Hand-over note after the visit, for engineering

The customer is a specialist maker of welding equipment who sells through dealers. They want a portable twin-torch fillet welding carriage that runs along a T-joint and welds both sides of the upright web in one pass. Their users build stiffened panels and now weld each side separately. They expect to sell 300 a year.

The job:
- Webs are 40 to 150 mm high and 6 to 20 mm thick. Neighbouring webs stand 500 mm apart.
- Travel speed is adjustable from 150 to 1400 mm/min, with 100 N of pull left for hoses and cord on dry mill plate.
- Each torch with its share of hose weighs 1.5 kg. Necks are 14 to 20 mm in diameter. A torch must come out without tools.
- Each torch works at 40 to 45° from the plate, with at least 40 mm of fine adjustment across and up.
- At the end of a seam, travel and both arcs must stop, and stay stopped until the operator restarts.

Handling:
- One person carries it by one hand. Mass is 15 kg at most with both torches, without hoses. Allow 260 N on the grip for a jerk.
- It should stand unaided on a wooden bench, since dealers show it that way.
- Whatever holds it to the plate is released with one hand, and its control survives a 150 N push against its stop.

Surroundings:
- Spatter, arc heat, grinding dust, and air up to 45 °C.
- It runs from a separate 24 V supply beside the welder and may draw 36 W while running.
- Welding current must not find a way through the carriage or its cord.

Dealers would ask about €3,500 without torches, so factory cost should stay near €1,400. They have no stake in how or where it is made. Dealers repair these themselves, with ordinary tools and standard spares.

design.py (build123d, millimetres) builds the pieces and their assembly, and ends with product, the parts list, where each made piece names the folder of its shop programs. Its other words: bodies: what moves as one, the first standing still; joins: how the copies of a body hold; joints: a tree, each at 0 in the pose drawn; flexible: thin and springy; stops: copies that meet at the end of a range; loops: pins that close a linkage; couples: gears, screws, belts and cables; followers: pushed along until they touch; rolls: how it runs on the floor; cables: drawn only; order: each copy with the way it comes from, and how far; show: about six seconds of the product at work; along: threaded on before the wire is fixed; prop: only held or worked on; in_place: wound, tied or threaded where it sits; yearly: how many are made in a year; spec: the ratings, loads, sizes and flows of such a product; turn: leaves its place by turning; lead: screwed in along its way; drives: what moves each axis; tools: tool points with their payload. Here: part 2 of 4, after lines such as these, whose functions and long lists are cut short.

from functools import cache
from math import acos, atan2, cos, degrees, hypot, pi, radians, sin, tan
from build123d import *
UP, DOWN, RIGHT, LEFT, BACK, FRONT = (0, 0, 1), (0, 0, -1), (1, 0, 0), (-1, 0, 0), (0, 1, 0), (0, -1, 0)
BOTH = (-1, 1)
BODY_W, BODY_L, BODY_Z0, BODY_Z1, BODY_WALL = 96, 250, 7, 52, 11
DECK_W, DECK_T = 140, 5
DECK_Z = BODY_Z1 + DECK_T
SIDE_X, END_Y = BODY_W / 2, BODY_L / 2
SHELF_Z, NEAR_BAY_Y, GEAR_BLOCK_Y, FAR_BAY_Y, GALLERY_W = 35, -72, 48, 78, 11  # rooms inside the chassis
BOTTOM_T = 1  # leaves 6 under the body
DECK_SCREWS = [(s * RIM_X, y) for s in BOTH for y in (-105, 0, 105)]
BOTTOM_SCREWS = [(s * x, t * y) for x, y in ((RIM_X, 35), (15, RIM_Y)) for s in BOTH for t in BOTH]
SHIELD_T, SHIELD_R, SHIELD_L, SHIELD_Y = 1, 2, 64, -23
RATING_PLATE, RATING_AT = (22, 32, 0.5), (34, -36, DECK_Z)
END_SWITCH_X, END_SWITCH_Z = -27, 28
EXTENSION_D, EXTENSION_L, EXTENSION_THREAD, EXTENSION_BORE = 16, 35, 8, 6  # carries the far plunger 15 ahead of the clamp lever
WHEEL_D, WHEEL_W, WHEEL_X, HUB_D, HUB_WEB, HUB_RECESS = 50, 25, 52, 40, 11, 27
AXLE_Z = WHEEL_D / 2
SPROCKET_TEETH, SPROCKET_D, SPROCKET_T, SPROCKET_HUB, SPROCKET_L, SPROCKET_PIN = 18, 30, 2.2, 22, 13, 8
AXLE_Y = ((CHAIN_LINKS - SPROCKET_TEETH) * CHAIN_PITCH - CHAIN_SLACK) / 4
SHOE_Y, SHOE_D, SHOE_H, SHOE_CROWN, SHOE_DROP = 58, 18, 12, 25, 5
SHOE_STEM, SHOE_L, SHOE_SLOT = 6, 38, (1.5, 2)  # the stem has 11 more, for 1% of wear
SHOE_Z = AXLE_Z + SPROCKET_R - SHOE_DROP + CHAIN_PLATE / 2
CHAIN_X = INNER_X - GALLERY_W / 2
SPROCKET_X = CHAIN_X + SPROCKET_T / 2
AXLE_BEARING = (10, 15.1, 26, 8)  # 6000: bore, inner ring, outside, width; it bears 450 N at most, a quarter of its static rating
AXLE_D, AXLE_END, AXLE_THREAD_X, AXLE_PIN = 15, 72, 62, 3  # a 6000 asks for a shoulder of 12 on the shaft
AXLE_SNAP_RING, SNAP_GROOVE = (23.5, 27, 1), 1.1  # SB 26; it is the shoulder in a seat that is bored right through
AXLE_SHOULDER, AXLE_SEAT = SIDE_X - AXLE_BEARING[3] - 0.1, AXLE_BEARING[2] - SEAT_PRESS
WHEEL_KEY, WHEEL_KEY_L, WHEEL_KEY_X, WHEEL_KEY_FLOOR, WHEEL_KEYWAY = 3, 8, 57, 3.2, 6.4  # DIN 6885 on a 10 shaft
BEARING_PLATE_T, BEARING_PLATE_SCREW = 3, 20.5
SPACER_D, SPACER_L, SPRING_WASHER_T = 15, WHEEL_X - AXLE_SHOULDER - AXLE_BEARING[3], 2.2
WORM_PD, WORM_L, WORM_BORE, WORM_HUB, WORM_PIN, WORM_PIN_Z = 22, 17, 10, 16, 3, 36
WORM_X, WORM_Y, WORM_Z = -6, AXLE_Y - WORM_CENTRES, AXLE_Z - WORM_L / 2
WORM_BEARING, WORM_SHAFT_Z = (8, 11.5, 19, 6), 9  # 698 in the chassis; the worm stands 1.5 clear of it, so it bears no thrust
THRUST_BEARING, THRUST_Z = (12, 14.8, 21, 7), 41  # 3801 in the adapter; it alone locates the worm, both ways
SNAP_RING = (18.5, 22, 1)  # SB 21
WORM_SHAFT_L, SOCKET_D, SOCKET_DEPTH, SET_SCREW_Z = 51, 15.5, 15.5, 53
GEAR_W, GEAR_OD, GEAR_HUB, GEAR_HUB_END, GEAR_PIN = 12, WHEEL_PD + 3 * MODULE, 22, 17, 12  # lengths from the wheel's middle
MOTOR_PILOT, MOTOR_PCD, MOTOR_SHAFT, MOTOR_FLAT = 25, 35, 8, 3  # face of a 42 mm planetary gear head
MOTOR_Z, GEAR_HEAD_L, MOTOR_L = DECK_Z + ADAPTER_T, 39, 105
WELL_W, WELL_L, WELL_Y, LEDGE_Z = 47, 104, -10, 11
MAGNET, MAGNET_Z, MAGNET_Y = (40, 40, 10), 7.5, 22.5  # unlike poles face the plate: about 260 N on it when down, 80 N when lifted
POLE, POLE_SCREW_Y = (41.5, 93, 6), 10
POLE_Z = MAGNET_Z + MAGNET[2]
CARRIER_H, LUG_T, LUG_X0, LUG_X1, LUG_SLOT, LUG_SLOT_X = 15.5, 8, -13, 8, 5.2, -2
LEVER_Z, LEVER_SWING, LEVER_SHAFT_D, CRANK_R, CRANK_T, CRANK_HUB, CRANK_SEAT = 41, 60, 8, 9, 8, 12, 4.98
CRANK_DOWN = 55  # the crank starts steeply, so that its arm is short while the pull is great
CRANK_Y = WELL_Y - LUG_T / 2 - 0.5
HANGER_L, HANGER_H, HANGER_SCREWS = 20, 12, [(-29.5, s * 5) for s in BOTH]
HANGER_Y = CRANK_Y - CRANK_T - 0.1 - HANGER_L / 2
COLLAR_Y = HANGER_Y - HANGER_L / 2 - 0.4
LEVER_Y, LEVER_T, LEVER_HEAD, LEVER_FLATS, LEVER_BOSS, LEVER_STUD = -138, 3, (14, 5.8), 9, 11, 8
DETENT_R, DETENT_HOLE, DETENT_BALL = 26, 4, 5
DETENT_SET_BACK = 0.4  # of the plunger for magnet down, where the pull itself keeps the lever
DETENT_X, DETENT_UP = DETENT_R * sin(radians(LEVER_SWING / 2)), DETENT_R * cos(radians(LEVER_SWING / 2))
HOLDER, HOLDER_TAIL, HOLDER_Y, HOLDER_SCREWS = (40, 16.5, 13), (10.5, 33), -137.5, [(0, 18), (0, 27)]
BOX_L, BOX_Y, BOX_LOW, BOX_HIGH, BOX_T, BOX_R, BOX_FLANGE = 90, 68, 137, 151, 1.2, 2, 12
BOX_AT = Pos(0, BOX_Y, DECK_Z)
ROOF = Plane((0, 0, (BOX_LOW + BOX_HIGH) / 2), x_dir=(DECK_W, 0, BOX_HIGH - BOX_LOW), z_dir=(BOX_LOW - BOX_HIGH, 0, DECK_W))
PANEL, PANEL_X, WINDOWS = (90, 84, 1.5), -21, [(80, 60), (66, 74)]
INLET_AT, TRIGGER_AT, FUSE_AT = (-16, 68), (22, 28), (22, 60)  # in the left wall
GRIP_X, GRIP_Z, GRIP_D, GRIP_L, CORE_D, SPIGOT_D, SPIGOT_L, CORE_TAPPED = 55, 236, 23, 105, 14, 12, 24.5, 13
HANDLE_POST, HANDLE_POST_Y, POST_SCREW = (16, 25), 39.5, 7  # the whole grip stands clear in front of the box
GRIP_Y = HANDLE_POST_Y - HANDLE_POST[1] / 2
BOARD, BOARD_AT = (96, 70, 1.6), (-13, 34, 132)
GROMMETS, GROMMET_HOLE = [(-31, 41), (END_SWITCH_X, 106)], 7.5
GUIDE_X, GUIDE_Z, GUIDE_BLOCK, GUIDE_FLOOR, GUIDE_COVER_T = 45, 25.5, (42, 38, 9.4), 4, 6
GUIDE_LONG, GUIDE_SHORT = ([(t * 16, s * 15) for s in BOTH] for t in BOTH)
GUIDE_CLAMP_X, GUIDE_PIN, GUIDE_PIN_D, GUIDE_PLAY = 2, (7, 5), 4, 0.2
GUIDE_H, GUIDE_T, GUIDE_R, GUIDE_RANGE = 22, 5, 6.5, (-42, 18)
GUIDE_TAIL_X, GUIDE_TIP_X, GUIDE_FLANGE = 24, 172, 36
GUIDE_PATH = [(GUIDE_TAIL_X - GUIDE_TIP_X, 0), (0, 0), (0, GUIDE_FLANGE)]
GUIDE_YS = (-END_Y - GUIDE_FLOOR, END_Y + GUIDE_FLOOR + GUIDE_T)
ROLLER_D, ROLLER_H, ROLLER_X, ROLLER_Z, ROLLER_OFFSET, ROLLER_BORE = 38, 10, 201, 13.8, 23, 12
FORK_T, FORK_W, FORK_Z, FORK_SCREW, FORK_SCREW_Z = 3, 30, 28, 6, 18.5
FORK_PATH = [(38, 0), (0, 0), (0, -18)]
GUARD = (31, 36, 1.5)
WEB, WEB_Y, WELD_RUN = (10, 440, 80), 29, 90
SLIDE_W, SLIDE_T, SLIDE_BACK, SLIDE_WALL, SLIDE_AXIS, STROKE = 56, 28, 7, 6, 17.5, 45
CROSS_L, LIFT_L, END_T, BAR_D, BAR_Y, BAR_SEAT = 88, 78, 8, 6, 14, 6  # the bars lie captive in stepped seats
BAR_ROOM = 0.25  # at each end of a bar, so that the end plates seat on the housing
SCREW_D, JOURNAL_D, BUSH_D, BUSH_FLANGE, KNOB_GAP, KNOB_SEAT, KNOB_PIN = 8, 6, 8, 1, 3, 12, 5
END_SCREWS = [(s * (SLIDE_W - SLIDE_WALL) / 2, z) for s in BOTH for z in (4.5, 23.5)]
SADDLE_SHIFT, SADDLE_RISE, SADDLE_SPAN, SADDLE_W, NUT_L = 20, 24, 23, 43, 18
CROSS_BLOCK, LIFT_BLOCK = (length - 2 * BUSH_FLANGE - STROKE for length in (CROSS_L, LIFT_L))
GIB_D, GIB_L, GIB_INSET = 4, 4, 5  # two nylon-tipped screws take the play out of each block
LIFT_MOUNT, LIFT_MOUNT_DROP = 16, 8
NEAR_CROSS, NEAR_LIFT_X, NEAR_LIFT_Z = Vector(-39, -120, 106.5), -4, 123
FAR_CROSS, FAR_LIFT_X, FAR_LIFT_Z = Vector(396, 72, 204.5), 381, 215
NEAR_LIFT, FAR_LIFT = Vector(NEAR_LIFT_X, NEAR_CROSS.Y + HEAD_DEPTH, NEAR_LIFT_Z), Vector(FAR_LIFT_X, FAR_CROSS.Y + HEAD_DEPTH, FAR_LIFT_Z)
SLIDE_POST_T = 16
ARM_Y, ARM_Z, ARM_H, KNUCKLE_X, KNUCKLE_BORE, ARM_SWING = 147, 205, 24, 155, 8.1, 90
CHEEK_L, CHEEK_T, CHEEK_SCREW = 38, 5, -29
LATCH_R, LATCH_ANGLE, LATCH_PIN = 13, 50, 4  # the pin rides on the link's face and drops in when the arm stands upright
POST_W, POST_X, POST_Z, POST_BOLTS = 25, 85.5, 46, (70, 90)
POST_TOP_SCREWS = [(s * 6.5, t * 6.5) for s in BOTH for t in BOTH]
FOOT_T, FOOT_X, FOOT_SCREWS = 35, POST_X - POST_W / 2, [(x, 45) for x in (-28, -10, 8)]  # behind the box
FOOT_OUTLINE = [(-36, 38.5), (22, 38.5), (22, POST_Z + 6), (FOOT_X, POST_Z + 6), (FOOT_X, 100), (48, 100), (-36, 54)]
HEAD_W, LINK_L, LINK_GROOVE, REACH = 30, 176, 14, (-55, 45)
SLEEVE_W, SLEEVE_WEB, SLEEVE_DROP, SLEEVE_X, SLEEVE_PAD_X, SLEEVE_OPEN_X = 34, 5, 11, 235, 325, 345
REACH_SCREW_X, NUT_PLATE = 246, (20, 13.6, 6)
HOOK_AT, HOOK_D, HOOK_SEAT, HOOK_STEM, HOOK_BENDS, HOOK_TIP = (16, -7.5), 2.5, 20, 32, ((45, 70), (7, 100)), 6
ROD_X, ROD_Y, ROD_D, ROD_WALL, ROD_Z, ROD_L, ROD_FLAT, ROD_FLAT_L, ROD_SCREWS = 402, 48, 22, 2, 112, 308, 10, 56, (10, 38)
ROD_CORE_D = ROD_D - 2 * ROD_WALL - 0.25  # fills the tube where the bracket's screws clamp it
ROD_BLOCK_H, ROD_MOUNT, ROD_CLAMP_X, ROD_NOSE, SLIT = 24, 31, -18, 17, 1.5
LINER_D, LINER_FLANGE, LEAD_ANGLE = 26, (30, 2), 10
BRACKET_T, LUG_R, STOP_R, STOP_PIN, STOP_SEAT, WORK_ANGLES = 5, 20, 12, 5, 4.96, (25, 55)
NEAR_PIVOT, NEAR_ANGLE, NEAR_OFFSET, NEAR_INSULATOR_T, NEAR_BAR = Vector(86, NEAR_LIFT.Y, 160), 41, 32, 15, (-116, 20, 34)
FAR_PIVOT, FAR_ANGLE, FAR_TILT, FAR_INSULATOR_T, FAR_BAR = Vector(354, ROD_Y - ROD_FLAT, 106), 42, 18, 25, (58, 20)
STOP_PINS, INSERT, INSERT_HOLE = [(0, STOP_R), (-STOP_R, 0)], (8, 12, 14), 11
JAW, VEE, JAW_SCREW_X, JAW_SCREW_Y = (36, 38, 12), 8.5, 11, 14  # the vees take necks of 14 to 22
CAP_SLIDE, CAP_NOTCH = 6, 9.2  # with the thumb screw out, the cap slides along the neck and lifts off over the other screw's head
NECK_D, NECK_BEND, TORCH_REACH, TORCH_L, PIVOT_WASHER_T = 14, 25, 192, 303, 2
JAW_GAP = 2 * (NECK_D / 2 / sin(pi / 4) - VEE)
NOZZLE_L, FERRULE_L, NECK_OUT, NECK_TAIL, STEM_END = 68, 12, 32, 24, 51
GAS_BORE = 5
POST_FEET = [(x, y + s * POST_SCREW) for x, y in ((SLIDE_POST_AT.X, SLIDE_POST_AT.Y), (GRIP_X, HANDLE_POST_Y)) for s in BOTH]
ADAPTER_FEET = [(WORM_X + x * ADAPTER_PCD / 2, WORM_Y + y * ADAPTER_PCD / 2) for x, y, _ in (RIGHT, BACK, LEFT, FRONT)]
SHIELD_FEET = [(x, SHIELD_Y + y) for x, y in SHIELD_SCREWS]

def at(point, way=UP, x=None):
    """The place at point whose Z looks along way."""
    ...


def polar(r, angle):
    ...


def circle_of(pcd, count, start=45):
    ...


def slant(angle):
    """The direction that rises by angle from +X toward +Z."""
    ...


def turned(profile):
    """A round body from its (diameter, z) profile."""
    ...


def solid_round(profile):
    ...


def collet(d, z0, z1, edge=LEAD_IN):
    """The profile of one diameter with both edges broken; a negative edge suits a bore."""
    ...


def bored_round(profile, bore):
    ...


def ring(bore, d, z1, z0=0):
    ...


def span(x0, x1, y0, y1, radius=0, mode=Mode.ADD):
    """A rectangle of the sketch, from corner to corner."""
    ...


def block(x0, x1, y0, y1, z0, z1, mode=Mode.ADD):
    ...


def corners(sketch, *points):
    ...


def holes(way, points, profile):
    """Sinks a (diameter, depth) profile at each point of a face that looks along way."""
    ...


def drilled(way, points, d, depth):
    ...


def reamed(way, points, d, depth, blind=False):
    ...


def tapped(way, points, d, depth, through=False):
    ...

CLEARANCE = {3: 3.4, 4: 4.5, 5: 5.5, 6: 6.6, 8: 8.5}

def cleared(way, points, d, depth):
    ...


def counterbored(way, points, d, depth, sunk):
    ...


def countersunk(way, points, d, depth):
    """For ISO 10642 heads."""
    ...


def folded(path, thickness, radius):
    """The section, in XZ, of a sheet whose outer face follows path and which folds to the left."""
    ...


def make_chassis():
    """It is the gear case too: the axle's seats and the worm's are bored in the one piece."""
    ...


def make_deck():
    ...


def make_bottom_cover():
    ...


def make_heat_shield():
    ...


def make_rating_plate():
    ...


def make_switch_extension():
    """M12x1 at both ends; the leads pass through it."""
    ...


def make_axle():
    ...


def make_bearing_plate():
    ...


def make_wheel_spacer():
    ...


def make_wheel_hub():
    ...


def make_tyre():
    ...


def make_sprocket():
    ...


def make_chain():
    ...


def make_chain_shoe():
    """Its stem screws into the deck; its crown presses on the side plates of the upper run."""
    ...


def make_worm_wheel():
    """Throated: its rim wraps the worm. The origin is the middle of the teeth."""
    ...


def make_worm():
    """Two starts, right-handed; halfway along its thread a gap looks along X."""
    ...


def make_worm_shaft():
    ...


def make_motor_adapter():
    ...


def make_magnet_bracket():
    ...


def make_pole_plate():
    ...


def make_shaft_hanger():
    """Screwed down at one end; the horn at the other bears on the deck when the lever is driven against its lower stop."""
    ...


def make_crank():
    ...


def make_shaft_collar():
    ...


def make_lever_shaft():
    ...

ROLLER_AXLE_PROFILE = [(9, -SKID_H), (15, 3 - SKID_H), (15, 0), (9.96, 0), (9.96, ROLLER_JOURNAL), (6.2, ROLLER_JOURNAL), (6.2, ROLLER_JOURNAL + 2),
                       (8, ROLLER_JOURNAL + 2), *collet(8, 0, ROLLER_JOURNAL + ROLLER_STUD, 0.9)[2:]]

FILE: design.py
def make_guide_cover():
    with BuildPart() as piece:
        with BuildSketch():
            RectangleRounded(*GUIDE_BLOCK[:2], 1)
        extrude(amount=GUIDE_COVER_T)
        cleared(UP, [(*p, GUIDE_COVER_T) for p in GUIDE_LONG + GUIDE_SHORT], 4, GUIDE_COVER_T)
        tapped(UP, [(GUIDE_CLAMP_X, 0, GUIDE_COVER_T)], 6, GUIDE_COVER_T, through=True)
    return piece.part


def make_guide_arm():
    """Y points up. Both edges bear in the block; the stop pin runs in a closed slot, under the wing screw's track."""
    pin = GUIDE_X + GUIDE_PIN[0] - GUIDE_TIP_X
    with BuildPart() as piece:
        extrude(folded(GUIDE_PATH, GUIDE_T, GUIDE_R), GUIDE_H / 2, both=True)
        with BuildSketch(), Locations((pin - sum(GUIDE_RANGE) / 2, -GUIDE_PIN[1])):
            SlotOverall(GUIDE_RANGE[1] - GUIDE_RANGE[0] + GUIDE_PIN_D, GUIDE_T)
        extrude(amount=GUIDE_T, mode=Mode.SUBTRACT)
        tapped(RIGHT, [(0, FORK_SCREW_Z - GUIDE_Z, ROLLER_OFFSET + s * FORK_SCREW) for s in BOTH], 4, GUIDE_T, through=True)
    return piece.part


def make_roller_bracket():
    with BuildPart() as piece:
        extrude(folded(FORK_PATH, FORK_T, FORK_T), FORK_W / 2, both=True)
        drilled(UP, [(ROLLER_X - GUIDE_TIP_X, 0, 0)], 8.2, FORK_T)
        cleared(LEFT, [(0, s * FORK_SCREW, FORK_SCREW_Z - FORK_Z) for s in BOTH], 4, FORK_T)
    return piece.part


def make_roller_guard():
    with BuildPart() as piece:
        with BuildSketch() as outline:
            span(11 - GUARD[0], 11, -GUARD[1] / 2, GUARD[1] / 2)
            chamfer(outline.vertices().group_by(Axis.X)[-1], 6)
            fillet(outline.vertices(), 2)
        extrude(amount=GUARD[2])
        drilled(DOWN, [(0, 0, 0)], 8.2, GUARD[2])
    return piece.part


def make_guide_roller():
    return bored_round(collet(ROLLER_D, 0, ROLLER_H, 1.5), ROLLER_BORE)


def make_roller_axle():
    return solid_round(ROLLER_AXLE_PROFILE)


def make_web():
    with BuildPart() as piece:
        Box(*WEB, align=(Align.MIN, Align.CENTER, Align.MIN))
    return piece.part


# Screw slides: X runs toward the knob, the back lies on Z = 0


def slide_housing(length, mounts, gib_sides):
    with BuildPart() as piece:
        with BuildSketch(Plane.YZ):
            span(-SLIDE_W / 2, SLIDE_W / 2, 0, SLIDE_T)
            span(SLIDE_WALL - SLIDE_W / 2, SLIDE_W / 2 - SLIDE_WALL, SLIDE_BACK, SLIDE_T, mode=Mode.SUBTRACT)
        extrude(amount=length / 2, both=True)
        for s in BOTH:
            tapped((s, 0, 0), [(s * length / 2, *p) for p in END_SCREWS], 3, 9)
        for s in gib_sides:  # way in for the gib screws' key
            cleared((0, s, 0), [(0, s * SLIDE_W / 2, SLIDE_AXIS)], GIB_D, SLIDE_WALL)
        if mounts:
            tapped(DOWN, [(*p, 0) for p in mounts], 5, SLIDE_BACK, through=True)
    return piece.part


def make_near_cross_housing():
    return slide_housing(CROSS_L, [], [-1])


def make_far_cross_housing():
    return slide_housing(CROSS_L, [(ROD_X - FAR_CROSS.X + s * ROD_MOUNT, 0) for s in BOTH], [1])


def make_lift_housing():
    return slide_housing(LIFT_L, [(-LIFT_MOUNT_DROP, s * LIFT_MOUNT) for s in BOTH], BOTH)


def make_end_plate():
    floor = BAR_SEAT + BAR_ROOM
    with BuildPart() as piece:
        with BuildSketch():
            span(-SLIDE_W / 2, SLIDE_W / 2, 0, SLIDE_T, 1)
        extrude(amount=END_T)
        reamed(UP, [(0, SLIDE_AXIS, END_T)], BUSH_D, END_T)
        socket = [*collet(BAR_D, 0, floor, -0.3)[:2], (BAR_D, floor - 0.5), (BAR_D - 0.2, floor - 0.5), (BAR_D - 0.2, floor)]
        holes(UP, [(s * BAR_Y, SLIDE_AXIS, END_T) for s in BOTH], [*socket, (CLEARANCE[3], floor), (CLEARANCE[3], END_T)])
        cleared(UP, [(*p, END_T) for p in END_SCREWS], 3, END_T)
    return piece.part


def screw_profile(length):
    journal, thread, end = JOURNAL_D - 0.03, length / 2 - BUSH_FLANGE - 0.1, length / 2 + END_T
    ends = collet(journal, -end, end + KNOB_GAP + KNOB_SEAT)
    return [*ends[:2], (journal, -thread), *collet(SCREW_D, -thread, thread, 0.4), (journal, thread), *ends[2:]]


def slide_screw(length):
    with BuildPart() as piece:
        add(solid_round(screw_profile(length)))
        drilled(RIGHT, [(JOURNAL_D / 2, 0, length / 2 + END_T + KNOB_GAP + KNOB_PIN)], 2, JOURNAL_D)
    return piece.part


def make_cross_screw():
    return slide_screw(CROSS_L)


def make_lift_screw():
    return slide_screw(LIFT_L)


def gib_holes(hand):
    """The mouths of a saddle's gib holes, and their ways; hand is -1 on the far saddle."""
    return [*((Vector(s * (CROSS_BLOCK / 2 - GIB_INSET), 0, -SADDLE_W / 2), DOWN) for s in BOTH),
            *((Vector(hand * (SADDLE_SHIFT - SADDLE_W / 2), SADDLE_SPAN, SADDLE_RISE + s * (LIFT_BLOCK / 2 - GIB_INSET)), (-hand, 0, 0)) for s in BOTH)]


def make_near_saddle():
    """Two nut blocks back to back; the origin is the middle of the one on the cross screw."""
    cross, lift = CROSS_BLOCK, LIFT_BLOCK
    under = SLIDE_AXIS - SLIDE_BACK - 0.5
    middle = Plane.XZ.offset(-SADDLE_SPAN / 2)
    with BuildPart() as piece:
        with BuildSketch(middle) as web:
            Rectangle(cross, SADDLE_W)
            with Locations((SADDLE_SHIFT, SADDLE_RISE)):
                Rectangle(SADDLE_W, lift)
            fillet(corners(web, (cross / 2, SADDLE_RISE - lift / 2), (SADDLE_SHIFT - SADDLE_W / 2, SADDLE_W / 2)), 6.5)
        extrude(amount=0.6, both=True)
        block(-cross / 2, cross / 2, -under, SADDLE_SPAN / 2, -SADDLE_W / 2, SADDLE_W / 2)
        with Locations((SADDLE_SHIFT, SADDLE_SPAN, SADDLE_RISE)):
            block(-SADDLE_W / 2, SADDLE_W / 2, -SADDLE_SPAN / 2, under, -lift / 2, lift / 2)
        top = SADDLE_RISE + lift / 2
        reamed(LEFT, [(-cross / 2, 0, s * BAR_Y) for s in BOTH], BAR_D + 0.05, cross)
        reamed(UP, [(SADDLE_SHIFT + s * BAR_Y, SADDLE_SPAN, top) for s in BOTH], BAR_D + 0.05, lift)
        for way, mouth, length in ((LEFT, (-cross / 2, 0, 0), cross), (UP, (SADDLE_SHIFT, SADDLE_SPAN, top), lift)):
            cleared(way, [mouth], SCREW_D, length - NUT_L)
            tapped(way, [mouth], SCREW_D, length, through=True)
        for mouth, way in gib_holes(1):
            tapped(way, [mouth], GIB_D, SADDLE_W / 2 - BAR_Y, through=True)
    return piece.part


def make_far_saddle():
    with BuildPart() as piece:
        mirror(make_near_saddle(), about=Plane.YZ)
    return piece.part


def make_slide_post():
    middle = NEAR_CROSS.Z - DECK_Z
    with BuildPart() as piece:
        block(-SLIDE_POST_T / 2, SLIDE_POST_T / 2, -SLIDE_T / 2, SLIDE_T / 2, 0, middle + SLIDE_W / 2)
        cleared(RIGHT, [(SLIDE_POST_T / 2, y - SLIDE_T / 2, middle + z) for z, y in END_SCREWS], 3, SLIDE_POST_T)
        tapped(DOWN, [(0, s * POST_SCREW, 0) for s in BOTH], 5, 13)
    return piece.part


# Overhead arm


def make_post_foot():
    """Stands on the far end of the chassis and reaches over the guide block."""
    with BuildPart() as piece:
        with BuildSketch(Plane.XZ) as outline:
            Polygon(*FOOT_OUTLINE, align=None)
            fillet(corners(outline, FOOT_OUTLINE[2], *FOOT_OUTLINE[5:]), 8.5)
        extrude(amount=-FOOT_T)
        cleared(BACK, [(x, FOOT_T, z) for x, z in FOOT_SCREWS], 6, FOOT_T)
        tapped(RIGHT, [(FOOT_X, ARM_Y - END_Y, POST_BOLTS[0])], 8, 18)
        tapped(RIGHT, [(FOOT_X, ARM_Y - END_Y, POST_BOLTS[1])], 6, 14)
    return piece.part


def make_post():
    height = ARM_Z - ARM_H / 2 - POST_Z
    with BuildPart() as piece:
        with BuildSketch():
            Rectangle(POST_W, POST_W)
        extrude(amount=height)
        cleared(RIGHT, [(POST_W / 2, 0, POST_BOLTS[0] - POST_Z)], 8, POST_W)
        counterbored(RIGHT, [(POST_W / 2, 0, POST_BOLTS[1] - POST_Z)], 6, POST_W, 6.5)
        tapped(UP, [(*p, height) for p in POST_TOP_SCREWS], 5, 13)
    return piece.part


def make_arm_head():
    """The rear half of the knuckle; its square shoulder stops the link level and upright."""
    half = ARM_H / 2
    with BuildPart() as piece:
        with BuildSketch(Plane.XZ) as outline:
            span(FOOT_X - KNUCKLE_X, half, -half, half)
            fillet(corners(outline, (half, half)), half + 0.5)
        extrude(amount=HEAD_W / 2, both=True)
        block(-half, half, -HEAD_W, 0, -half, half, Mode.SUBTRACT)
        block(-CHEEK_L - 0.5, 0, -HEAD_W, -half, -half, half, Mode.SUBTRACT)
        reamed(BACK, [(0, HEAD_W / 2, 0)], KNUCKLE_BORE, HEAD_W / 2)
        tapped(FRONT, [(CHEEK_SCREW, -half, 0)], 5, 12.5)
        counterbored(UP, [(POST_X - KNUCKLE_X + x, y, half) for x, y in POST_TOP_SCREWS], 5, ARM_H, 5.5)
    return piece.part


def make_knuckle_cheek():
    """Holds the bolt still, so that the link swings without turning the clamp's thread."""
    with BuildPart() as piece:
        with BuildSketch():
            span(-CHEEK_L, 0, -ARM_H / 2, ARM_H / 2)
            Circle(ARM_H / 2)
            with Locations(polar(LATCH_R, LATCH_ANGLE)):
                Circle(6.5)
        extrude(amount=CHEEK_T)
        tapped(UP, [(0, 0, CHEEK_T), (*polar(LATCH_R, LATCH_ANGLE), CHEEK_T)], 8, CHEEK_T, through=True)
        countersunk(UP, [(CHEEK_SCREW, 0, CHEEK_T)], 5, CHEEK_T)
    return piece.part


def make_arm_link():
    half, travel = ARM_H / 2, REACH[1] - REACH[0]
    middle = (REACH_SCREW_X - KNUCKLE_X + sum(REACH) / 2, 0)
    with BuildPart() as piece:
        with BuildSketch(Plane.XZ) as outline:
            span(-half, LINK_L, -half, half)
            fillet(corners(outline, (-half, half)), half + 0.5)
        extrude(amount=half, both=True)
        block(-half, half, 0, ARM_H, -half, half, Mode.SUBTRACT)
        reamed(FRONT, [(0, -half, 0)], KNUCKLE_BORE, half)
        latch_x, latch_z = polar(LATCH_R, LATCH_ANGLE - ARM_SWING)
        drilled(FRONT, [(latch_x, -half, latch_z)], LATCH_PIN + 0.2, 6)
        with BuildSketch(), Locations(middle):  # its ends stop the reach screw
            SlotOverall(travel + 6, CLEARANCE[6])
        extrude(amount=half, mode=Mode.SUBTRACT)
        with BuildSketch(), Locations(middle):  # keeps the nut plate from turning
            SlotCenterToCenter(travel + NUT_PLATE[0], LINK_GROOVE)
        extrude(amount=-half, mode=Mode.SUBTRACT)
        drilled(DOWN, [(*HOOK_AT, -half)], HOOK_D + 0.1, ARM_H)
    return piece.part


def make_arm_sleeve():
    """A channel over the link, open behind the slide's screws; the origin lies under the reach screw, on the link's axis."""
    start, pad, opening, end = (x - REACH_SCREW_X for x in (SLEEVE_X, SLEEVE_PAD_X, SLEEVE_OPEN_X, FAR_LIFT_X + SLIDE_W / 2))
    top, inside = ARM_H / 2 + SLEEVE_WEB, ARM_H / 2 + 0.1
    with BuildPart() as piece:
        block(start, end, -SLEEVE_W / 2, SLEEVE_W / 2, -SLEEVE_DROP, top)
        block(pad, pad + 35, -SLEEVE_W / 2, SLEEVE_W / 2, top, top + 2)
        block(start, end, -inside, inside, -SLEEVE_DROP, ARM_H / 2, Mode.SUBTRACT)
        block(opening, end, 0, SLEEVE_W, -SLEEVE_DROP, ARM_H / 2, Mode.SUBTRACT)
        with BuildSketch(Plane.XY.offset(top)), Locations((pad / 2 + 3, 0)):
            SlotOverall(pad - 16, 9)
        extrude(amount=-1.5, mode=Mode.SUBTRACT)
        with BuildSketch(Plane.XZ), Locations((pad - 3, 4)):  # window on the link's end
            SlotOverall(36, 9)
        extrude(amount=SLEEVE_W, mode=Mode.SUBTRACT)
        cleared(UP, [(0, 0, top)], 6, SLEEVE_WEB)
        countersunk(BACK, [(FAR_LIFT_X - REACH_SCREW_X + s * LIFT_MOUNT, -inside, FAR_LIFT_Z - LIFT_MOUNT_DROP - ARM_Z) for s in BOTH], 5, SLEEVE_W / 2 - inside)
    return piece.part


def make_nut_plate():
    with BuildPart() as piece:
        with BuildSketch():
            RectangleRounded(*NUT_PLATE[:2], 2)
        extrude(amount=NUT_PLATE[2])
        tapped(UP, [(0, 0, NUT_PLATE[2])], 6, NUT_PLATE[2], through=True)
    return piece.part


def make_cable_hook():
    with BuildPart() as piece:
        with BuildLine():
            last = Line((0, 0), (0, -HOOK_STEM))
            for radius, angle in HOOK_BENDS:
                bend = JernArc(last @ 1, last % 1, radius, -angle)
                last = Line(bend @ 1, bend @ 1 + HOOK_TIP * (bend % 1))
        with BuildSketch(Plane.XZ):
            Circle(HOOK_D / 2)
        sweep()
    return piece.part


# Far rod

LINER_PROFILE = [*collet(LINER_D, 0, ROD_BLOCK_H)[:2], (LINER_D, ROD_BLOCK_H), (LINER_FLANGE[0], ROD_BLOCK_H), (LINER_FLANGE[0], ROD_BLOCK_H + LINER_FLANGE[1])]
ROD_CAP_PROFILE = [*collet(ROD_CORE_D, -12, 0)[:2], (ROD_CORE_D, 0), (25, 0), (25, 3), (23, 4)]
ROD_CORE_PROFILE = collet(ROD_CORE_D, 0, sum(ROD_SCREWS))


def make_rod_block():
    back, half = FAR_CROSS.Y - ROD_Y, ROD_BLOCK_H / 2
    with BuildPart() as piece:
        with BuildSketch() as outline:
            span(ROD_CLAMP_X - 5, 19, -ROD_NOSE, back)
            span(-ROD_MOUNT - 6, ROD_MOUNT + 6, back - 6, back)
            fillet(corners(outline, (ROD_CLAMP_X - 5, back - 6), (19, back - 6)), 3.5)
            fillet(outline.vertices().group_by(Axis.Y)[0], 0.7)
        extrude(amount=half, both=True)
        reamed(UP, [(0, 0, half)], LINER_D, ROD_BLOCK_H)
        cleared(FRONT, [(s * ROD_MOUNT, back - 6, 0) for s in BOTH], 5, 6)
        cleared(FRONT, [(ROD_CLAMP_X, -ROD_NOSE, 0)], 5, ROD_NOSE)
        tapped(FRONT, [(ROD_CLAMP_X, 0, 0)], 5, 15)
        block(-ROD_MOUNT, 0, -SLIT / 2, SLIT / 2, -half, half, Mode.SUBTRACT)
    return piece.part


def make_rod_liner():
    with BuildPart() as piece:
        add(bored_round(LINER_PROFILE, ROD_D + 0.05))
        block(-LINER_D, 0, -SLIT, SLIT, 0, 2 * ROD_BLOCK_H, Mode.SUBTRACT)
    return piece.part


def make_rod():
    with BuildPart() as piece:
        with BuildSketch():
            Circle(ROD_D / 2)
            Circle(ROD_D / 2 - ROD_WALL, mode=Mode.SUBTRACT)
        extrude(amount=ROD_L)
        block(-ROD_D, ROD_D, -ROD_FLAT, -ROD_D, 0, ROD_FLAT_L, Mode.SUBTRACT)
        cleared(FRONT, [(0, -ROD_FLAT, z) for z in ROD_SCREWS], 5, ROD_FLAT)
    return piece.part


def make_rod_core():
    with BuildPart() as piece:
        add(solid_round(ROD_CORE_PROFILE))
        tapped(FRONT, [(0, -ROD_CORE_D / 2, z) for z in ROD_SCREWS], 5, ROD_CORE_D, through=True)
    return piece.part


def make_rod_cap():
    return solid_round(ROD_CAP_PROFILE)  # keeps the rod from dropping out


# Torch holders


def pivot_holes(start):
    """The pivot, and the arc in which the stop pin limits the work angle."""
    Circle(4.1, mode=Mode.SUBTRACT)
    play = degrees(0.15 / STOP_R)
    arc = Edge.make_circle(STOP_R, start_angle=start + play, end_angle=start + WORK_ANGLES[1] - WORK_ANGLES[0] - play)
    SlotArc(arc, STOP_PIN + 0.3, mode=Mode.SUBTRACT)


def make_near_bracket():
    (left, right, height), drop = NEAR_BAR, NEAR_LIFT_Z - LIFT_MOUNT_DROP - NEAR_PIVOT.Z
    with BuildPart() as piece:
        with BuildSketch() as outline:
            Circle(LUG_R)
            span(-LUG_R, LUG_R, drop, 0)
            span(left, right, drop - height / 2, drop + height / 2)
            fillet(corners(outline, (right, drop - height / 2)), 28)
            fillet(corners(outline, (-LUG_R, drop + height / 2)) + outline.vertices().group_by(Axis.X)[0], 4)
            with Locations((left / 2, drop)):
                SlotOverall(-left - 12, CLEARANCE[5], mode=Mode.SUBTRACT)
            pivot_holes(90 - WORK_ANGLES[1])
        extrude(amount=BRACKET_T)
    return piece.part


def make_far_bracket():
    (top, width), bar = FAR_BAR, ROD_X - FAR_PIVOT.X
    with BuildPart() as piece:
        with BuildSketch() as outline:
            Circle(LUG_R)
            span(0, bar, -LUG_R, LUG_R)
            span(bar - width / 2, bar + width / 2, -LUG_R, top, 4)
            fillet(corners(outline, (bar - width / 2, LUG_R)), 3)
            with Locations((bar, (top - LUG_R) / 2)):
                SlotOverall(top + LUG_R - 10, CLEARANCE[5], rotation=90, mode=Mode.SUBTRACT)
            pivot_holes(180 + FAR_TILT + WORK_ANGLES[0] - FAR_ANGLE)
        extrude(amount=BRACKET_T)
    return piece.part


def cap_screw_room(y, z):
    """Takes the tips of the jaw cap's screws when the neck is thin."""
    holes(UP, [(0, y + s * JAW_SCREW_Y, z) for s in BOTH], [(CLEARANCE[5], 0), (CLEARANCE[5], 9), (0, 9 + 0.3 * CLEARANCE[5])])


def make_near_insulator():
    with BuildPart() as piece:
        with BuildSketch():
            Circle(JAW[0] / 2)
            span(-JAW[0] / 2, JAW[0] / 2, -NEAR_OFFSET - JAW[1] / 2, 0)
        extrude(amount=NEAR_INSULATOR_T)
        drilled(DOWN, [(0, 0, 0)], INSERT_HOLE, NEAR_INSULATOR_T)
        reamed(DOWN, [(*STOP_PINS[0], 0)], STOP_SEAT, NEAR_INSULATOR_T)
        cap_screw_room(-NEAR_OFFSET, NEAR_INSULATOR_T)
        tapped(DOWN, [(s * JAW_SCREW_X, s * JAW_SCREW_Y - NEAR_OFFSET, 0) for s in BOTH], 4, NEAR_INSULATOR_T, through=True)
    return piece.part


def make_far_insulator():
    with BuildPart() as piece:
        with BuildSketch():
            RectangleRounded(*JAW[:2], 2)
        extrude(amount=FAR_INSULATOR_T)
        holes(DOWN, [(0, 0, 0)], [(INSERT_HOLE, 0), (INSERT_HOLE, 16), (0, 16 + 0.3 * INSERT_HOLE)])
        reamed(DOWN, [(*STOP_PINS[1], 0)], STOP_SEAT, 13.5, blind=True)
        cap_screw_room(0, FAR_INSULATOR_T)
        tapped(UP, [(s * JAW_SCREW_X, s * JAW_SCREW_Y, FAR_INSULATOR_T) for s in BOTH], 4, 11)
    return piece.part


def vee_block():
    with BuildPart() as piece:
        with BuildSketch():
            RectangleRounded(*JAW[:2], 4)
        extrude(amount=JAW[2])
        with BuildSketch(Plane.YZ):
            Polygon((0, JAW[2] - VEE), (VEE, JAW[2]), (-VEE, JAW[2]), align=None)
        extrude(amount=JAW[0], both=True, mode=Mode.SUBTRACT)
    return piece.part


def make_jaw():
    with BuildPart() as piece:
        add(vee_block())
        counterbored(UP, [(s * JAW_SCREW_X, s * JAW_SCREW_Y, JAW[2]) for s in BOTH], 4, JAW[2], 5)
        tapped(UP, [(0, s * JAW_SCREW_Y, JAW[2]) for s in BOTH], 5, JAW[2], through=True)
    return piece.part


def make_jaw_cap():
    with BuildPart() as piece:
        add(vee_block())
        cleared(UP, [(0, JAW_SCREW_Y, JAW[2])], 5, JAW[2])
        with BuildSketch():
            SlotCenterPoint((CAP_SLIDE / 2, -JAW_SCREW_Y), (0, -JAW_SCREW_Y), CLEARANCE[5])
            SlotCenterPoint((CAP_SLIDE, -JAW[1] / 2), (CAP_SLIDE, -JAW_SCREW_Y), CAP_NOTCH)
        extrude(amount=JAW[2], mode=Mode.SUBTRACT)
    return piece.part


# Standard parts and bought units

CAP_HEAD, BUTTON_HEAD = {3: 5.5, 4: 7, 5: 8.5, 6: 10, 8: 13}, {3: 5.7, 4: 7.6, 5: 9.5, 8: 14}
KEY_SIZE, FLATS = {3: 2.5, 4: 3, 5: 4, 6: 5, 8: 6}, {4: 7, 5: 8, 6: 10, 8: 13, 10: 16}


def hexagon(flats, z0, z1, mode=Mode.ADD):
    with BuildSketch(Plane.XY.offset(z0)) as outline:
        RegularPolygon(flats / 2, 6, major_radius=False)
    extrude(outline.sketch, z1 - z0, mode=mode)


@cache
def make_screw(size):
    """An ISO screw by its name, such as ISO4762 M4x12."""
    kind, thread = size.split()
    d, length = map(int, thread[1:].split("x"))
    tip = [(0.78 * d, -length), (d, 0.11 * d - length)]
    with BuildPart() as piece:
        if kind == "ISO4762":
            add(solid_round([*tip, (d, 0), (CAP_HEAD[d], 0), (CAP_HEAD[d], 0.9 * d), (0.9 * CAP_HEAD[d], d)]))
            hexagon(KEY_SIZE[d], 0.45 * d, d, Mode.SUBTRACT)
        elif kind == "ISO7380":
            head = BUTTON_HEAD[d]
            add(solid_round([*tip, (d, 0), (head, 0), (head, 0.08 * d), (0.9 * head, 0.22 * d), (0.7 * head, 0.42 * d), (0.42 * head, 0.55 * d)]))
            hexagon(0.62 * d, 0.2 * d, d, Mode.SUBTRACT)
        elif kind == "ISO10642":
            add(solid_round([*tip, (d, -0.62 * d), (2.24 * d, 0)]))
            hexagon(0.62 * d, -0.44 * d, 0, Mode.SUBTRACT)
        elif kind == "ISO4017":
            add(solid_round([*tip, (d, 0)]))
            hexagon(FLATS[d], 0, 0.66 * d)
        else:
            add(solid_round([*tip, (d, 0)]))
            hexagon(d / 2, -0.4 * d, 0, Mode.SUBTRACT)
    return piece.part


@cache
def make_nut(d, flats, height):
    with BuildPart() as piece:
        hexagon(flats, 0, height)
        drilled(DOWN, [(0, 0, 0)], d, height)
    return piece.part


def make_clinch_nut():
    return turned([(3, -0.9), (4.2, -0.9), (4.2, 0), (6.3, 0), (6.3, 1.5), (3, 1.5)])


def make_dome_nut(d):
    dome = 0.475 * FLATS[d]
    with BuildPart() as piece:
        Cylinder(dome, 2 * d, align=(Align.CENTER, Align.CENTER, Align.MIN))
        fillet(piece.edges().sort_by(Axis.Z)[-1], dome - 0.25)
        hexagon(FLATS[d], 0, 0.8 * d)
        drilled(DOWN, [(0, 0, 0)], d, 1.2 * d)
    return piece.part


def make_wing_screw(d, length):
    """DIN 316."""
    with BuildPart() as piece:
        add(solid_round([(0.8 * d, -length), (d, 0.1 * d - length), (d, 0), (2 * d, 0), (1.5 * d, 1.3 * d)]))
        with BuildSketch(Plane.XZ) as wings:
            Polygon((0.7 * d, 0.2 * d), (2.8 * d, 1.2 * d), (2 * d, 3 * d), (0.4 * d, 1.2 * d), align=None)
            fillet(wings.vertices().sort_by(Axis.X)[2:], 0.7 * d)
            mirror(about=Plane.YZ)
        extrude(amount=0.22 * d, both=True)
    return piece.part


def make_thumb_screw():
    with BuildPart() as piece:
        add(solid_round([(4, -35), (5, -34.5), (5, 0), (9, 0), (9, 3), *collet(15, 3, 11, 1)]))
        with Locations((0, 0, 7)), PolarLocations(8, 12, 15):
            Cylinder(1.1, 9, mode=Mode.SUBTRACT)
    return piece.part


@cache
def make_pin(d, length):
    return solid_round(collet(d, 0, length, 0.1 * d))


@cache
def make_spring_pin(d, length):
    return turned([*collet(d, -length / 2, length / 2, 0.1 * d), (0.6 * d, length / 2), (0.6 * d, -length / 2)])


def make_key(size, length):
    with BuildPart() as piece:
        with BuildSketch():
            SlotOverall(length, size)
        extrude(amount=size)
    return piece.part


def make_bearing_inner(size):
    return ring(size[0], size[1], size[3])


def make_bearing_outer(size):
    return turned([*collet(size[2], 0, size[3], 0.3), (size[1] + 0.6, size[3]), (size[1] + 0.6, 0)])


def make_snap_ring(size):
    with BuildPart() as piece:
        add(ring(*size))
        block(0, size[1], -2.5, 2.5, 0, size[2], Mode.SUBTRACT)
    return piece.part


def make_flanged_bush(bore, d, length, flange):
    return turned([(bore, -BUSH_FLANGE), (flange, -BUSH_FLANGE), (flange, 0), (d, 0), (d, length - 0.3), (d - 0.6, length), (bore, length)])


def make_star_knob():
    with BuildPart() as piece:
        with BuildSketch(Plane.XY.offset(9)) as star:
            Circle(18)
            with PolarLocations(22, 6):
                Circle(7, mode=Mode.SUBTRACT)
            fillet(star.vertices(), 2.5)
        extrude(amount=13)
        fillet(piece.edges().group_by(Axis.Z)[-1] + piece.edges().group_by(Axis.Z)[0], 2)
        add(solid_round([(14, 0), (14, 7), (19, 9)]))
        drilled(DOWN, [(0, 0, 0)], JOURNAL_D, KNOB_SEAT + 1)
        drilled(UP, [(0, 0, 22)], 16, 1.5)
        drilled(RIGHT, [(7, 0, KNOB_PIN)], 2, 14)
    return piece.part


def make_knob_cap():
    return solid_round([(16, 20.5), (16, 22), (13, 22.6)])


def make_clamp_lever():
    """Flat and adjustable, 78 long, tapped M8."""
    with BuildPart() as piece:
        for x, z, width, depth in ((4, 22, 15, 12), (40, 25, 11, 8), (76, 27, 8, 7)):
            with BuildSketch(Plane.YZ.offset(x)), Locations((0, z)):
                RectangleRounded(width, depth, 3)
        loft(ruled=True)
        add(solid_round([(14, 0), (14, 8), (19, 8), (18, 28), (14, 31)]))
        drilled(DOWN, [(0, 0, 0)], 8, 14)
    return piece.part


def make_knuckle_latch():
    """The cheek's outer face is Z = 0; the pin is drawn pressed back by the link."""
    return solid_round([(LATCH_PIN, 0.05 - CHEEK_T), (LATCH_PIN, 0.3 - CHEEK_T), (7, 0.3 - CHEEK_T), (8, 0.8 - CHEEK_T), (8, 0),
                        (11, 0), (11, 4), (9, 4), (9, 10), (14, 10), (14, 22)])


def make_gearmotor():
    with BuildPart() as piece:
        add(solid_round([(MOTOR_PILOT, -2), (MOTOR_PILOT, 0), (42, 0), (42, GEAR_HEAD_L), (36, GEAR_HEAD_L), (36, MOTOR_L - 9), (33, MOTOR_L - 9), (33, MOTOR_L)]))
        block(-8, 8, -20, -10, MOTOR_L - 7, MOTOR_L - 1)  # keyed socket for motor and encoder
        drilled(DOWN, [(0, 0, -2)], MOTOR_SHAFT + 0.05, 14)
        drilled(DOWN, [(*p, 0) for p in circle_of(MOTOR_PCD, 4)], 4, 9)
    return piece.part


def make_motor_shaft():
    with BuildPart() as piece:
        add(solid_round(collet(MOTOR_SHAFT, -20, 12)))
        block(MOTOR_FLAT, 5, -5, 5, -20, -5, Mode.SUBTRACT)
    return piece.part


def make_magnet():
    with BuildPart() as piece:
        Box(*MAGNET, align=(Align.CENTER, Align.CENTER, Align.MIN))
        chamfer(piece.edges().filter_by(Axis.Z), 0.5)
    return piece.part


def make_plunger():
    with BuildPart() as piece:
        add(solid_round(collet(8, -16, 0, 0.7)))
        drilled(UP, [(0, 0, 0)], DETENT_BALL + 0.06, 5)
        block(-4, 4, -0.6, 0.6, -16, -14.5, Mode.SUBTRACT)
    return piece.part


def make_plunger_ball():
    with BuildPart() as piece:
        Sphere(DETENT_BALL / 2)
    return piece.part


def make_end_switch():
    with BuildPart() as piece:
        add(solid_round([(11, -6), (12, -5.5), (12, 0), (16, 0), (16, 24), (13, 27)]))
        hexagon(17, 0, 3.5)
        drilled(UP, [(0, 0, 27)], 7.1, 16)
    return piece.part


def make_end_plunger():
    return solid_round([(7, 15), (7, 31), (10, 31), (10, 48), (7, 50)])


def make_grommet():
    return turned([(4, -1.5), (10, -1.5), (10, 0), (GROMMET_HOLE, 0), (GROMMET_HOLE, DECK_T), (10, DECK_T), (10, DECK_T + 1.5), (4, DECK_T + 1.5)])


def make_round_socket():
    """GX16; the wall's outer face is Z = 0."""
    return turned([(0, -13), (11, -13), (11, -8), (16, -8), (16, 0), (19, 0), (19, 1.5), (16, 1.5), (16, 7), (12.5, 7), (12.5, 0), (0, 0)])


def make_round_plug():
    return turned([(0, 7), (16, 7), (16, 2), (19, 2), (19, 12), (15, 13), (15, 27), (17, 28), (17, 35), (11, 38), (0, 38)])


def make_fuse_holder():
    return solid_round([(10, -20), (10, -9), (12, -9), (12, 0), (16, 0), (16, 12), (14, 12), (14, 25), (12, 27)])


def make_toggle(bush, lever):
    """The panel's underside is Z = 0."""
    with BuildPart() as piece:
        block(-bush / 2 - 1.5, bush / 2 + 1.5, -7.5, 7.5, -13, 0)
        add(solid_round([(bush, 0), (bush, 7), (3, 7), (2.4 + bush / 5, lever - 1), (2, lever)]))
    return piece.part


def make_toggle_boot():
    with BuildPart() as piece:
        hexagon(15, 0, 4)
        add(solid_round([(14, 4), (14, 6), (8, 11), (6, 14)]))
        holes(DOWN, [(0, 0, 0)], [(12, 0), (12, 6), (4.6, 6), (4.6, 14)])
    return piece.part


def make_button():
    return solid_round([(9, -17), (9, -11), (12, -11), (12, 0), (18, 0), (18, 4), (14, 5), (14, 10), (11, 11.5)])


def make_potentiometer():
    return solid_round([(17, -10), (17, 0), (7, 0), (7, 6), (6, 6), (6, 16)])


def make_speed_knob():
    with BuildPart() as piece:
        add(turned([(0, 16), (14, 16), (16, 15), (17, 4), (21, 3), (21, 0), (14, 0), (14, 2.5), (8, 2.5), (8, 5), (6.1, 5), (6.1, 10), (5.96, 10), (5.96, 14), (0, 14)]))
        with Locations((0, 0, 11)), PolarLocations(9.5, 8, 22.5):
            Cylinder(2, 12, mode=Mode.SUBTRACT)
        block(7, 10.5, -0.8, 0.8, 3, 13)  # pointer
    return piece.part


def gas_tube(profile):
    return turned([*profile, (GAS_BORE, profile[-1][1]), (GAS_BORE, profile[0][1])])


def make_nozzle():
    """Z runs from the mouth back along the torch; contact tip and diffuser stand in it."""
    with BuildPart() as piece:
        add(turned([(1.4, 1), (4, 1), (6, 5), (6, 26), (9, 26), (9, NOZZLE_L), (GAS_BORE, NOZZLE_L), (GAS_BORE, 30), (1.4, 30)]))
        for way in (RIGHT, BACK):
            drilled(way, [4.5 * Vector(way) + (0, 0, 35)], 3, 9)
        add(turned([(9, 40), (15, 40), (15, 22), (12, 0), (14, 0), (18, 22), (18, NOZZLE_L), (9, NOZZLE_L)]))
    return piece.part

def make_ferrule():
    return gas_tube(collet(20, NOZZLE_L, NOZZLE_L + FERRULE_L, 1))


def make_torch_body():
    start = NOZZLE_L + FERRULE_L
    return gas_tube([(20, start), (20, start + 26), (NECK_D, start + 32), (NECK_D, TORCH_REACH + 23), (26, TORCH_REACH + 25), (32, TORCH_REACH + 40),
                     (32, TORCH_L - 40), (25, TORCH_L - 18)])


def make_hose_nut():
    return gas_tube(collet(25, TORCH_L - 18, TORCH_L, 1.5))


@cache
def neck_path():
    """The swan neck's centre line, nozzle end first; X runs through the jaws."""
    with BuildLine() as path:
        grip = Line((-(JAW[0] + CAP_SLIDE) / 2, 0), ((JAW[0] + CAP_SLIDE) / 2, 0))
        for start, way, angle, length in ((grip @ 0, LEFT, FAR_ANGLE - FAR_TILT, NECK_OUT), (grip @ 1, RIGHT, -FAR_TILT, NECK_TAIL)):
            bend = JernArc(start, way, NECK_BEND, angle)
            Line(bend @ 1, bend @ 1 + length * (bend % 1))
    ends = path.edges().filter_by(GeomType.LINE).sort_by(Axis.X)
    return path.wire(), at(ends[0] @ 1, -(ends[0] % 1)) * Pos(Z=-NOZZLE_L - FERRULE_L), at(ends[-1] @ 1, ends[-1] % 1)


def make_swan_neck():
    path = neck_path()[0]
    with BuildPart() as piece:
        with BuildSketch(Plane(path @ 0, z_dir=path % 0)):
            Circle(NECK_D / 2)
            Circle(GAS_BORE / 2, mode=Mode.SUBTRACT)
        sweep(path=path)
    return piece.part


def make_neck_nut():
    return gas_tube([*collet(16, 0, 11, 1), (13, 11), (13, 18)])


def make_neck_stem():
    return gas_tube([(12, 18), (12, STEM_END - 2), (10, STEM_END)])


# Where the units stand

AXLES = [at((0, s * AXLE_Y, AXLE_Z), RIGHT, UP) for s in BOTH]
STUBS = [at((0, t * AXLE_Y, AXLE_Z), (s, 0, 0), UP) for t in BOTH for s in BOTH]
WORM_AT = at((WORM_X, WORM_Y, 0), UP, BACK)
CRANK_WAY = slant(180 + CRANK_DOWN)
CRANK_AT = at((0, CRANK_Y, LEVER_Z), FRONT, CRANK_WAY)
DETENTS = [at((s * DETENT_X, HOLDER_Y + back, LEVER_Z + DETENT_UP), FRONT) for s, back in zip(BOTH, (DETENT_SET_BACK, 0))]
BALL_SUNK = LEVER_Y - HOLDER_Y + ((DETENT_BALL**2 - DETENT_HOLE**2) ** 0.5) / 2
EXTENSION_AT = at((END_SWITCH_X, END_Y, END_SWITCH_Z), BACK, RIGHT)
END_SWITCHES = [at((END_SWITCH_X, y, END_SWITCH_Z), way, UP) for y, way in ((-END_Y, FRONT), (END_Y + EXTENSION_L, BACK))]
ROOF_AT = BOX_AT * ROOF.location
PANEL_TOP = ROOF_AT * Pos(Z=PANEL[2])
INLET, TRIGGER, FUSE = (BOX_AT * at((-DECK_W / 2, *p), LEFT, UP) for p in (INLET_AT, TRIGGER_AT, FUSE_AT))
INSIDE = at((0, 0, -BOX_T), DOWN)
BOARD_PLACE = at(BOARD_AT, BACK, LEFT)
GRIP_AT = at((GRIP_X, GRIP_Y, GRIP_Z), FRONT, RIGHT)
GUIDES = [at((GUIDE_X, s * END_Y, GUIDE_Z), (0, s, 0), RIGHT) for s in BOTH]
GUIDE_FACE = GUIDE_BLOCK[2] + GUIDE_COVER_T
ROLLERS = [Pos(ROLLER_X, y - ROLLER_OFFSET, 0) for y in GUIDE_YS]
SLIDES = [(at(NEAR_CROSS, BACK, LEFT), CROSS_L), (at(NEAR_LIFT, FRONT, UP), LIFT_L), (at(FAR_LIFT, FRONT, UP), LIFT_L), (at(FAR_CROSS, BACK, RIGHT), CROSS_L)]
SPINDLES = [place * at((0, 0, SLIDE_AXIS), RIGHT, BACK) for place, _ in SLIDES]
KNOBS = [spindle * Pos(Z=length / 2 + END_T + KNOB_GAP) for spindle, (_, length) in zip(SPINDLES, SLIDES)]
SLIDE_ENDS = [(place, s * length / 2, s) for place, length in SLIDES for s in BOTH]
NEAR_SADDLE = Vector(NEAR_LIFT_X - SADDLE_SHIFT, NEAR_CROSS.Y + SLIDE_AXIS, NEAR_CROSS.Z)
FAR_SADDLE = Vector(FAR_LIFT_X + SADDLE_SHIFT, FAR_CROSS.Y + SLIDE_AXIS, FAR_CROSS.Z)
GIBS = [at(saddle + mouth, way) * Pos(Z=BAR_Y + BAR_D / 2 + GIB_L - SADDLE_W / 2) for saddle, hand in ((NEAR_SADDLE, 1), (FAR_SADDLE, -1)) for mouth, way in gib_holes(hand)]
NEAR_MOUNTS = [at(NEAR_LIFT + (s * LIFT_MOUNT, BRACKET_T, -LIFT_MOUNT_DROP), BACK) for s in BOTH]
NEAR_HOLDER = at(NEAR_PIVOT + (0, BRACKET_T, 0), BACK, slant(180 - NEAR_ANGLE))
FAR_HOLDER = at(FAR_PIVOT - (0, BRACKET_T, 0), FRONT, slant(FAR_TILT))
HOLDERS = [NEAR_HOLDER, FAR_HOLDER]
JAWS = [NEAR_HOLDER * Pos(0, -NEAR_OFFSET, NEAR_INSULATOR_T), FAR_HOLDER * Pos(Z=FAR_INSULATOR_T)]
JAW_TOP = 2 * JAW[2] + JAW_GAP
TORCH_AT, NECK_AT = JAWS[0] * at((-TORCH_REACH, 0, JAW_TOP / 2), RIGHT), JAWS[1] * Pos(Z=JAW_TOP / 2)
NOZZLES = [TORCH_AT, NECK_AT * neck_path()[1]]
KNUCKLE = Pos(KNUCKLE_X, ARM_Y, ARM_Z)
CHEEK_AT = KNUCKLE * at((0, -ARM_H / 2, 0), FRONT, RIGHT)
REACH_AT = Pos(REACH_SCREW_X, ARM_Y, ARM_Z)
ROD_BLOCK_AT, ROD_AT = Pos(ROD_X, ROD_Y, FAR_CROSS.Z), Pos(ROD_X, ROD_Y, ROD_Z)
ROD_BOLTS = [ROD_AT * at((0, -ROD_FLAT - BRACKET_T, z), FRONT) for z in ROD_SCREWS]

SCREWS = {
    "Deck screw": "ISO10642 M5x12", "Post foot screw": "ISO10642 M5x16", "Bottom screw": "ISO7380 M3x6", "Shield screw": "ISO7380 M4x6",
    "Bearing plate screw": "ISO10642 M3x8", "Motor screw": "ISO4762 M4x10",
    "Adapter screw": "ISO4762 M4x12", "Motor set screw": "ISO4026 M4x5", "Pole screw": "ISO10642 M4x8", "Hanger screw": "ISO4762 M4x16",
    "Holder screw": "ISO4762 M4x12", "Box screw": "ISO7380 M4x6", "Stand screw": "ISO7380 M4x6", "Board screw": "ISO7380 M3x6", "Panel screw": "ISO7380 M3x6",
    "Spigot screw": "ISO7380 M4x10", "Grip screw": "ISO7380 M8x12",
    "Guide block screw": "ISO7380 M4x25", "Guide cover screw": "ISO7380 M4x12", "Roller bracket screw": "ISO4762 M4x8", "End plate screw": "ISO4762 M3x16",
    "Slide post screw": "ISO4762 M3x30", "Near bracket screw": "ISO4762 M5x12", "Jaw screw": "ISO4762 M4x16", "Jaw cap screw": "ISO4762 M5x35",
    "Foot screw": "ISO4762 M6x45", "Post bolt": "ISO4017 M8x40", "Post screw": "ISO4762 M6x30", "Arm head screw": "ISO4762 M5x30", "Cheek screw": "ISO10642 M5x16",
    "Sleeve screw": "ISO10642 M5x10", "Rod block screw": "ISO4762 M5x12", "Rod clamp screw": "ISO4762 M5x30", "Far bracket screw": "ISO4762 M5x20",
}
BLACK_SCREWS = ("Rod block screw", "Rod clamp screw", "Far bracket screw", "Near bracket screw", "Jaw cap screw", "Holder screw", "Guide block screw", "Guide cover screw",
                "Cheek screw")
WASHERS = {5: (5.3, 10, 1), 6: (6.4, 12, 1.6), 8: (8.4, 16, 1.6)}  # ISO 7089
WIDE_WASHER = (6.4, 18, 1.6)  # ISO 7093 M6


def screw(name):
    return make_screw(SCREWS[name])


if __name__ == "__main__":
    axle, hub, tyre, spacer, sprocket, bearing_plate = make_axle(), make_wheel_hub(), make_tyre(), make_wheel_spacer(), make_sprocket(), make_bearing_plate()
    end_plate, knob, knob_cap, lift_housing, cross_screw, lift_screw = make_end_plate(), make_star_knob(), make_knob_cap(), make_lift_housing(), make_cross_screw(), make_lift_screw()
    slide_bush = make_flanged_bush(JOURNAL_D, BUSH_D, END_T - BUSH_FLANGE, 12)
    assembly = Compound(children=[
        Location() * make_chassis(),  # Chassis-1
        Pos(Z=BODY_Z1) * make_deck(),  # Deck-1
        *[Pos(*p, DECK_Z) * screw("Deck screw") for p in DECK_SCREWS],  # Deck screw
        *[at((*p, BODY_Z1), DOWN) * screw("Post foot screw") for p in POST_FEET],  # Post foot screw
        Pos(Z=BODY_Z0 - BOTTOM_T) * make_bottom_cover(),  # Bottom cover-1
        *[at((*p, BODY_Z0 - BOTTOM_T), DOWN) * screw("Bottom screw") for p in BOTTOM_SCREWS],  # Bottom screw
        Pos(0, SHIELD_Y, DECK_Z) * make_heat_shield(),  # Heat shield-1
        *[Pos(*p, DECK_Z + SHIELD_T) * screw("Shield screw") for p in SHIELD_FEET],  # Shield screw
        Pos(RATING_AT) * make_rating_plate(),  # Rating plate-1
        EXTENSION_AT * make_switch_extension(),  # Switch extension-1
        *[p * make_end_switch() for p in END_SWITCHES],  # End switch
        *[p * make_end_plunger() for p in END_SWITCHES],  # End switch plunger
        *[p * axle for p in AXLES],  # Axle
        *[p * Pos(Z=AXLE_SHOULDER - AXLE_SNAP_RING[2]) * make_snap_ring(AXLE_SNAP_RING) for p in STUBS],  # Axle snap ring
        *[p * Pos(Z=AXLE_SHOULDER) * make_bearing_inner(AXLE_BEARING) for p in STUBS],  # Axle bearing inner ring
        *[p * Pos(Z=AXLE_SHOULDER) * make_bearing_outer(AXLE_BEARING) for p in STUBS],  # Axle bearing outer ring
        *[p * Pos(Z=SIDE_X) * Rot(Z=90) * bearing_plate for p in STUBS],  # Bearing plate
        *[p * Pos(0, s * BEARING_PLATE_SCREW, SIDE_X + BEARING_PLATE_T) * screw("Bearing plate screw") for p in STUBS for s in BOTH],  # Bearing plate screw
        *[p * Pos(Z=WHEEL_X - SPACER_L) * spacer for p in STUBS],  # Wheel spacer
        *[p * at((WHEEL_KEY_FLOOR, 0, WHEEL_KEY_X), RIGHT, UP) * make_key(WHEEL_KEY, WHEEL_KEY_L) for p in STUBS],  # Wheel key
        *[p * Pos(Z=WHEEL_X) * hub for p in STUBS],  # Wheel hub
        *[p * Pos(Z=WHEEL_X) * tyre for p in STUBS],  # Tyre
        *[p * Pos(Z=WHEEL_X + HUB_WEB) * ring(10.2, 18, SPRING_WASHER_T) for p in STUBS],  # Wheel lock washer
        *[p * Pos(Z=WHEEL_X + HUB_WEB + SPRING_WASHER_T) * make_nut(10, FLATS[10], 5) for p in STUBS],  # Wheel nut
        *[p * at((0, 0, SPROCKET_X), DOWN, RIGHT) * sprocket for p in AXLES],  # Sprocket
        *[p * at((0, 0, SPROCKET_X - SPROCKET_PIN), RIGHT) * make_spring_pin(AXLE_PIN, SPROCKET_HUB) for p in AXLES],  # Sprocket pin
        at((CHAIN_X, 0, AXLE_Z), RIGHT, BACK) * make_chain(),  # Chain-1
        Pos(CHAIN_X, SHOE_Y, SHOE_Z) * make_chain_shoe(),  # Chain shoe-1
        Pos(CHAIN_X, SHOE_Y, DECK_Z) * make_nut(SHOE_STEM, FLATS[SHOE_STEM], 5.2),  # Shoe nut-1
        AXLES[1] * Pos(Z=WORM_X) * make_worm_wheel(),  # Worm wheel-1
        AXLES[1] * at((0, 0, WORM_X + GEAR_PIN), RIGHT) * make_spring_pin(AXLE_PIN, GEAR_HUB),  # Worm wheel pin-1
        WORM_AT * Pos(Z=WORM_Z) * make_worm(),  # Worm-1
        WORM_AT * Pos(Z=WORM_SHAFT_Z) * make_worm_shaft(),  # Worm shaft-1
        WORM_AT * at((0, 0, WORM_PIN_Z), RIGHT) * make_spring_pin(WORM_PIN, WORM_HUB),  # Worm pin-1
        WORM_AT * Pos(Z=WORM_SHAFT_Z) * make_bearing_inner(WORM_BEARING),  # Worm bearing inner ring-1
        WORM_AT * Pos(Z=WORM_SHAFT_Z) * make_bearing_outer(WORM_BEARING),  # Worm bearing outer ring-1
        WORM_AT * Pos(Z=THRUST_Z) * make_bearing_inner(THRUST_BEARING),  # Thrust bearing inner ring-1
        WORM_AT * Pos(Z=THRUST_Z) * make_bearing_outer(THRUST_BEARING),  # Thrust bearing outer ring-1
        WORM_AT * Pos(Z=THRUST_Z - SNAP_RING[2]) * make_snap_ring(SNAP_RING),  # Snap ring-1
        WORM_AT * Pos(Z=DECK_Z) * make_motor_adapter(),  # Motor adapter-1
        *[Pos(*p, MOTOR_Z) * screw("Adapter screw") for p in ADAPTER_FEET],  # Adapter screw
        WORM_AT * Pos(Z=MOTOR_Z) * make_gearmotor(),  # Gearmotor-1
        WORM_AT * Pos(Z=MOTOR_Z) * make_motor_shaft(),  # Gearmotor shaft-1
        *[WORM_AT * at((*p, DECK_Z + 4.5), DOWN) * screw("Motor screw") for p in circle_of(MOTOR_PCD, 4)],  # Motor screw
        WORM_AT * at((MOTOR_FLAT + 5, 0, SET_SCREW_Z), RIGHT) * screw("Motor set screw"),  # Motor set screw-1
        Pos(0, WELL_Y, LEDGE_Z) * make_magnet_bracket(),  # Magnet bracket-1
        Pos(0, WELL_Y, POLE_Z) * make_pole_plate(),  # Pole plate-1
        *[Pos(0, WELL_Y + s * POLE_SCREW_Y, LEDGE_Z + CARRIER_H) * screw("Pole screw") for s in BOTH],  # Pole screw
        *[Pos(0, WELL_Y + s * MAGNET_Y, MAGNET_Z) * make_magnet() for s in BOTH],  # Magnet
        Pos(0, HANGER_Y, SHELF_Z) * make_shaft_hanger(),  # Shaft hanger-1
        *[Pos(x, HANGER_Y + y, SHELF_Z + HANGER_H - 4.5) * screw("Hanger screw") for x, y in HANGER_SCREWS],  # Hanger screw
        CRANK_AT * make_lever_shaft(),  # Lever shaft-1
        CRANK_AT * make_crank(),  # Crank-1
        CRANK_AT * Pos(CRANK_R, 0, -CRANK_T) * make_pin(5, 2 * CRANK_T),  # Crank pin-1
        CRANK_AT * Pos(Z=CRANK_Y - COLLAR_Y) * make_shaft_collar(),  # Shaft collar-1
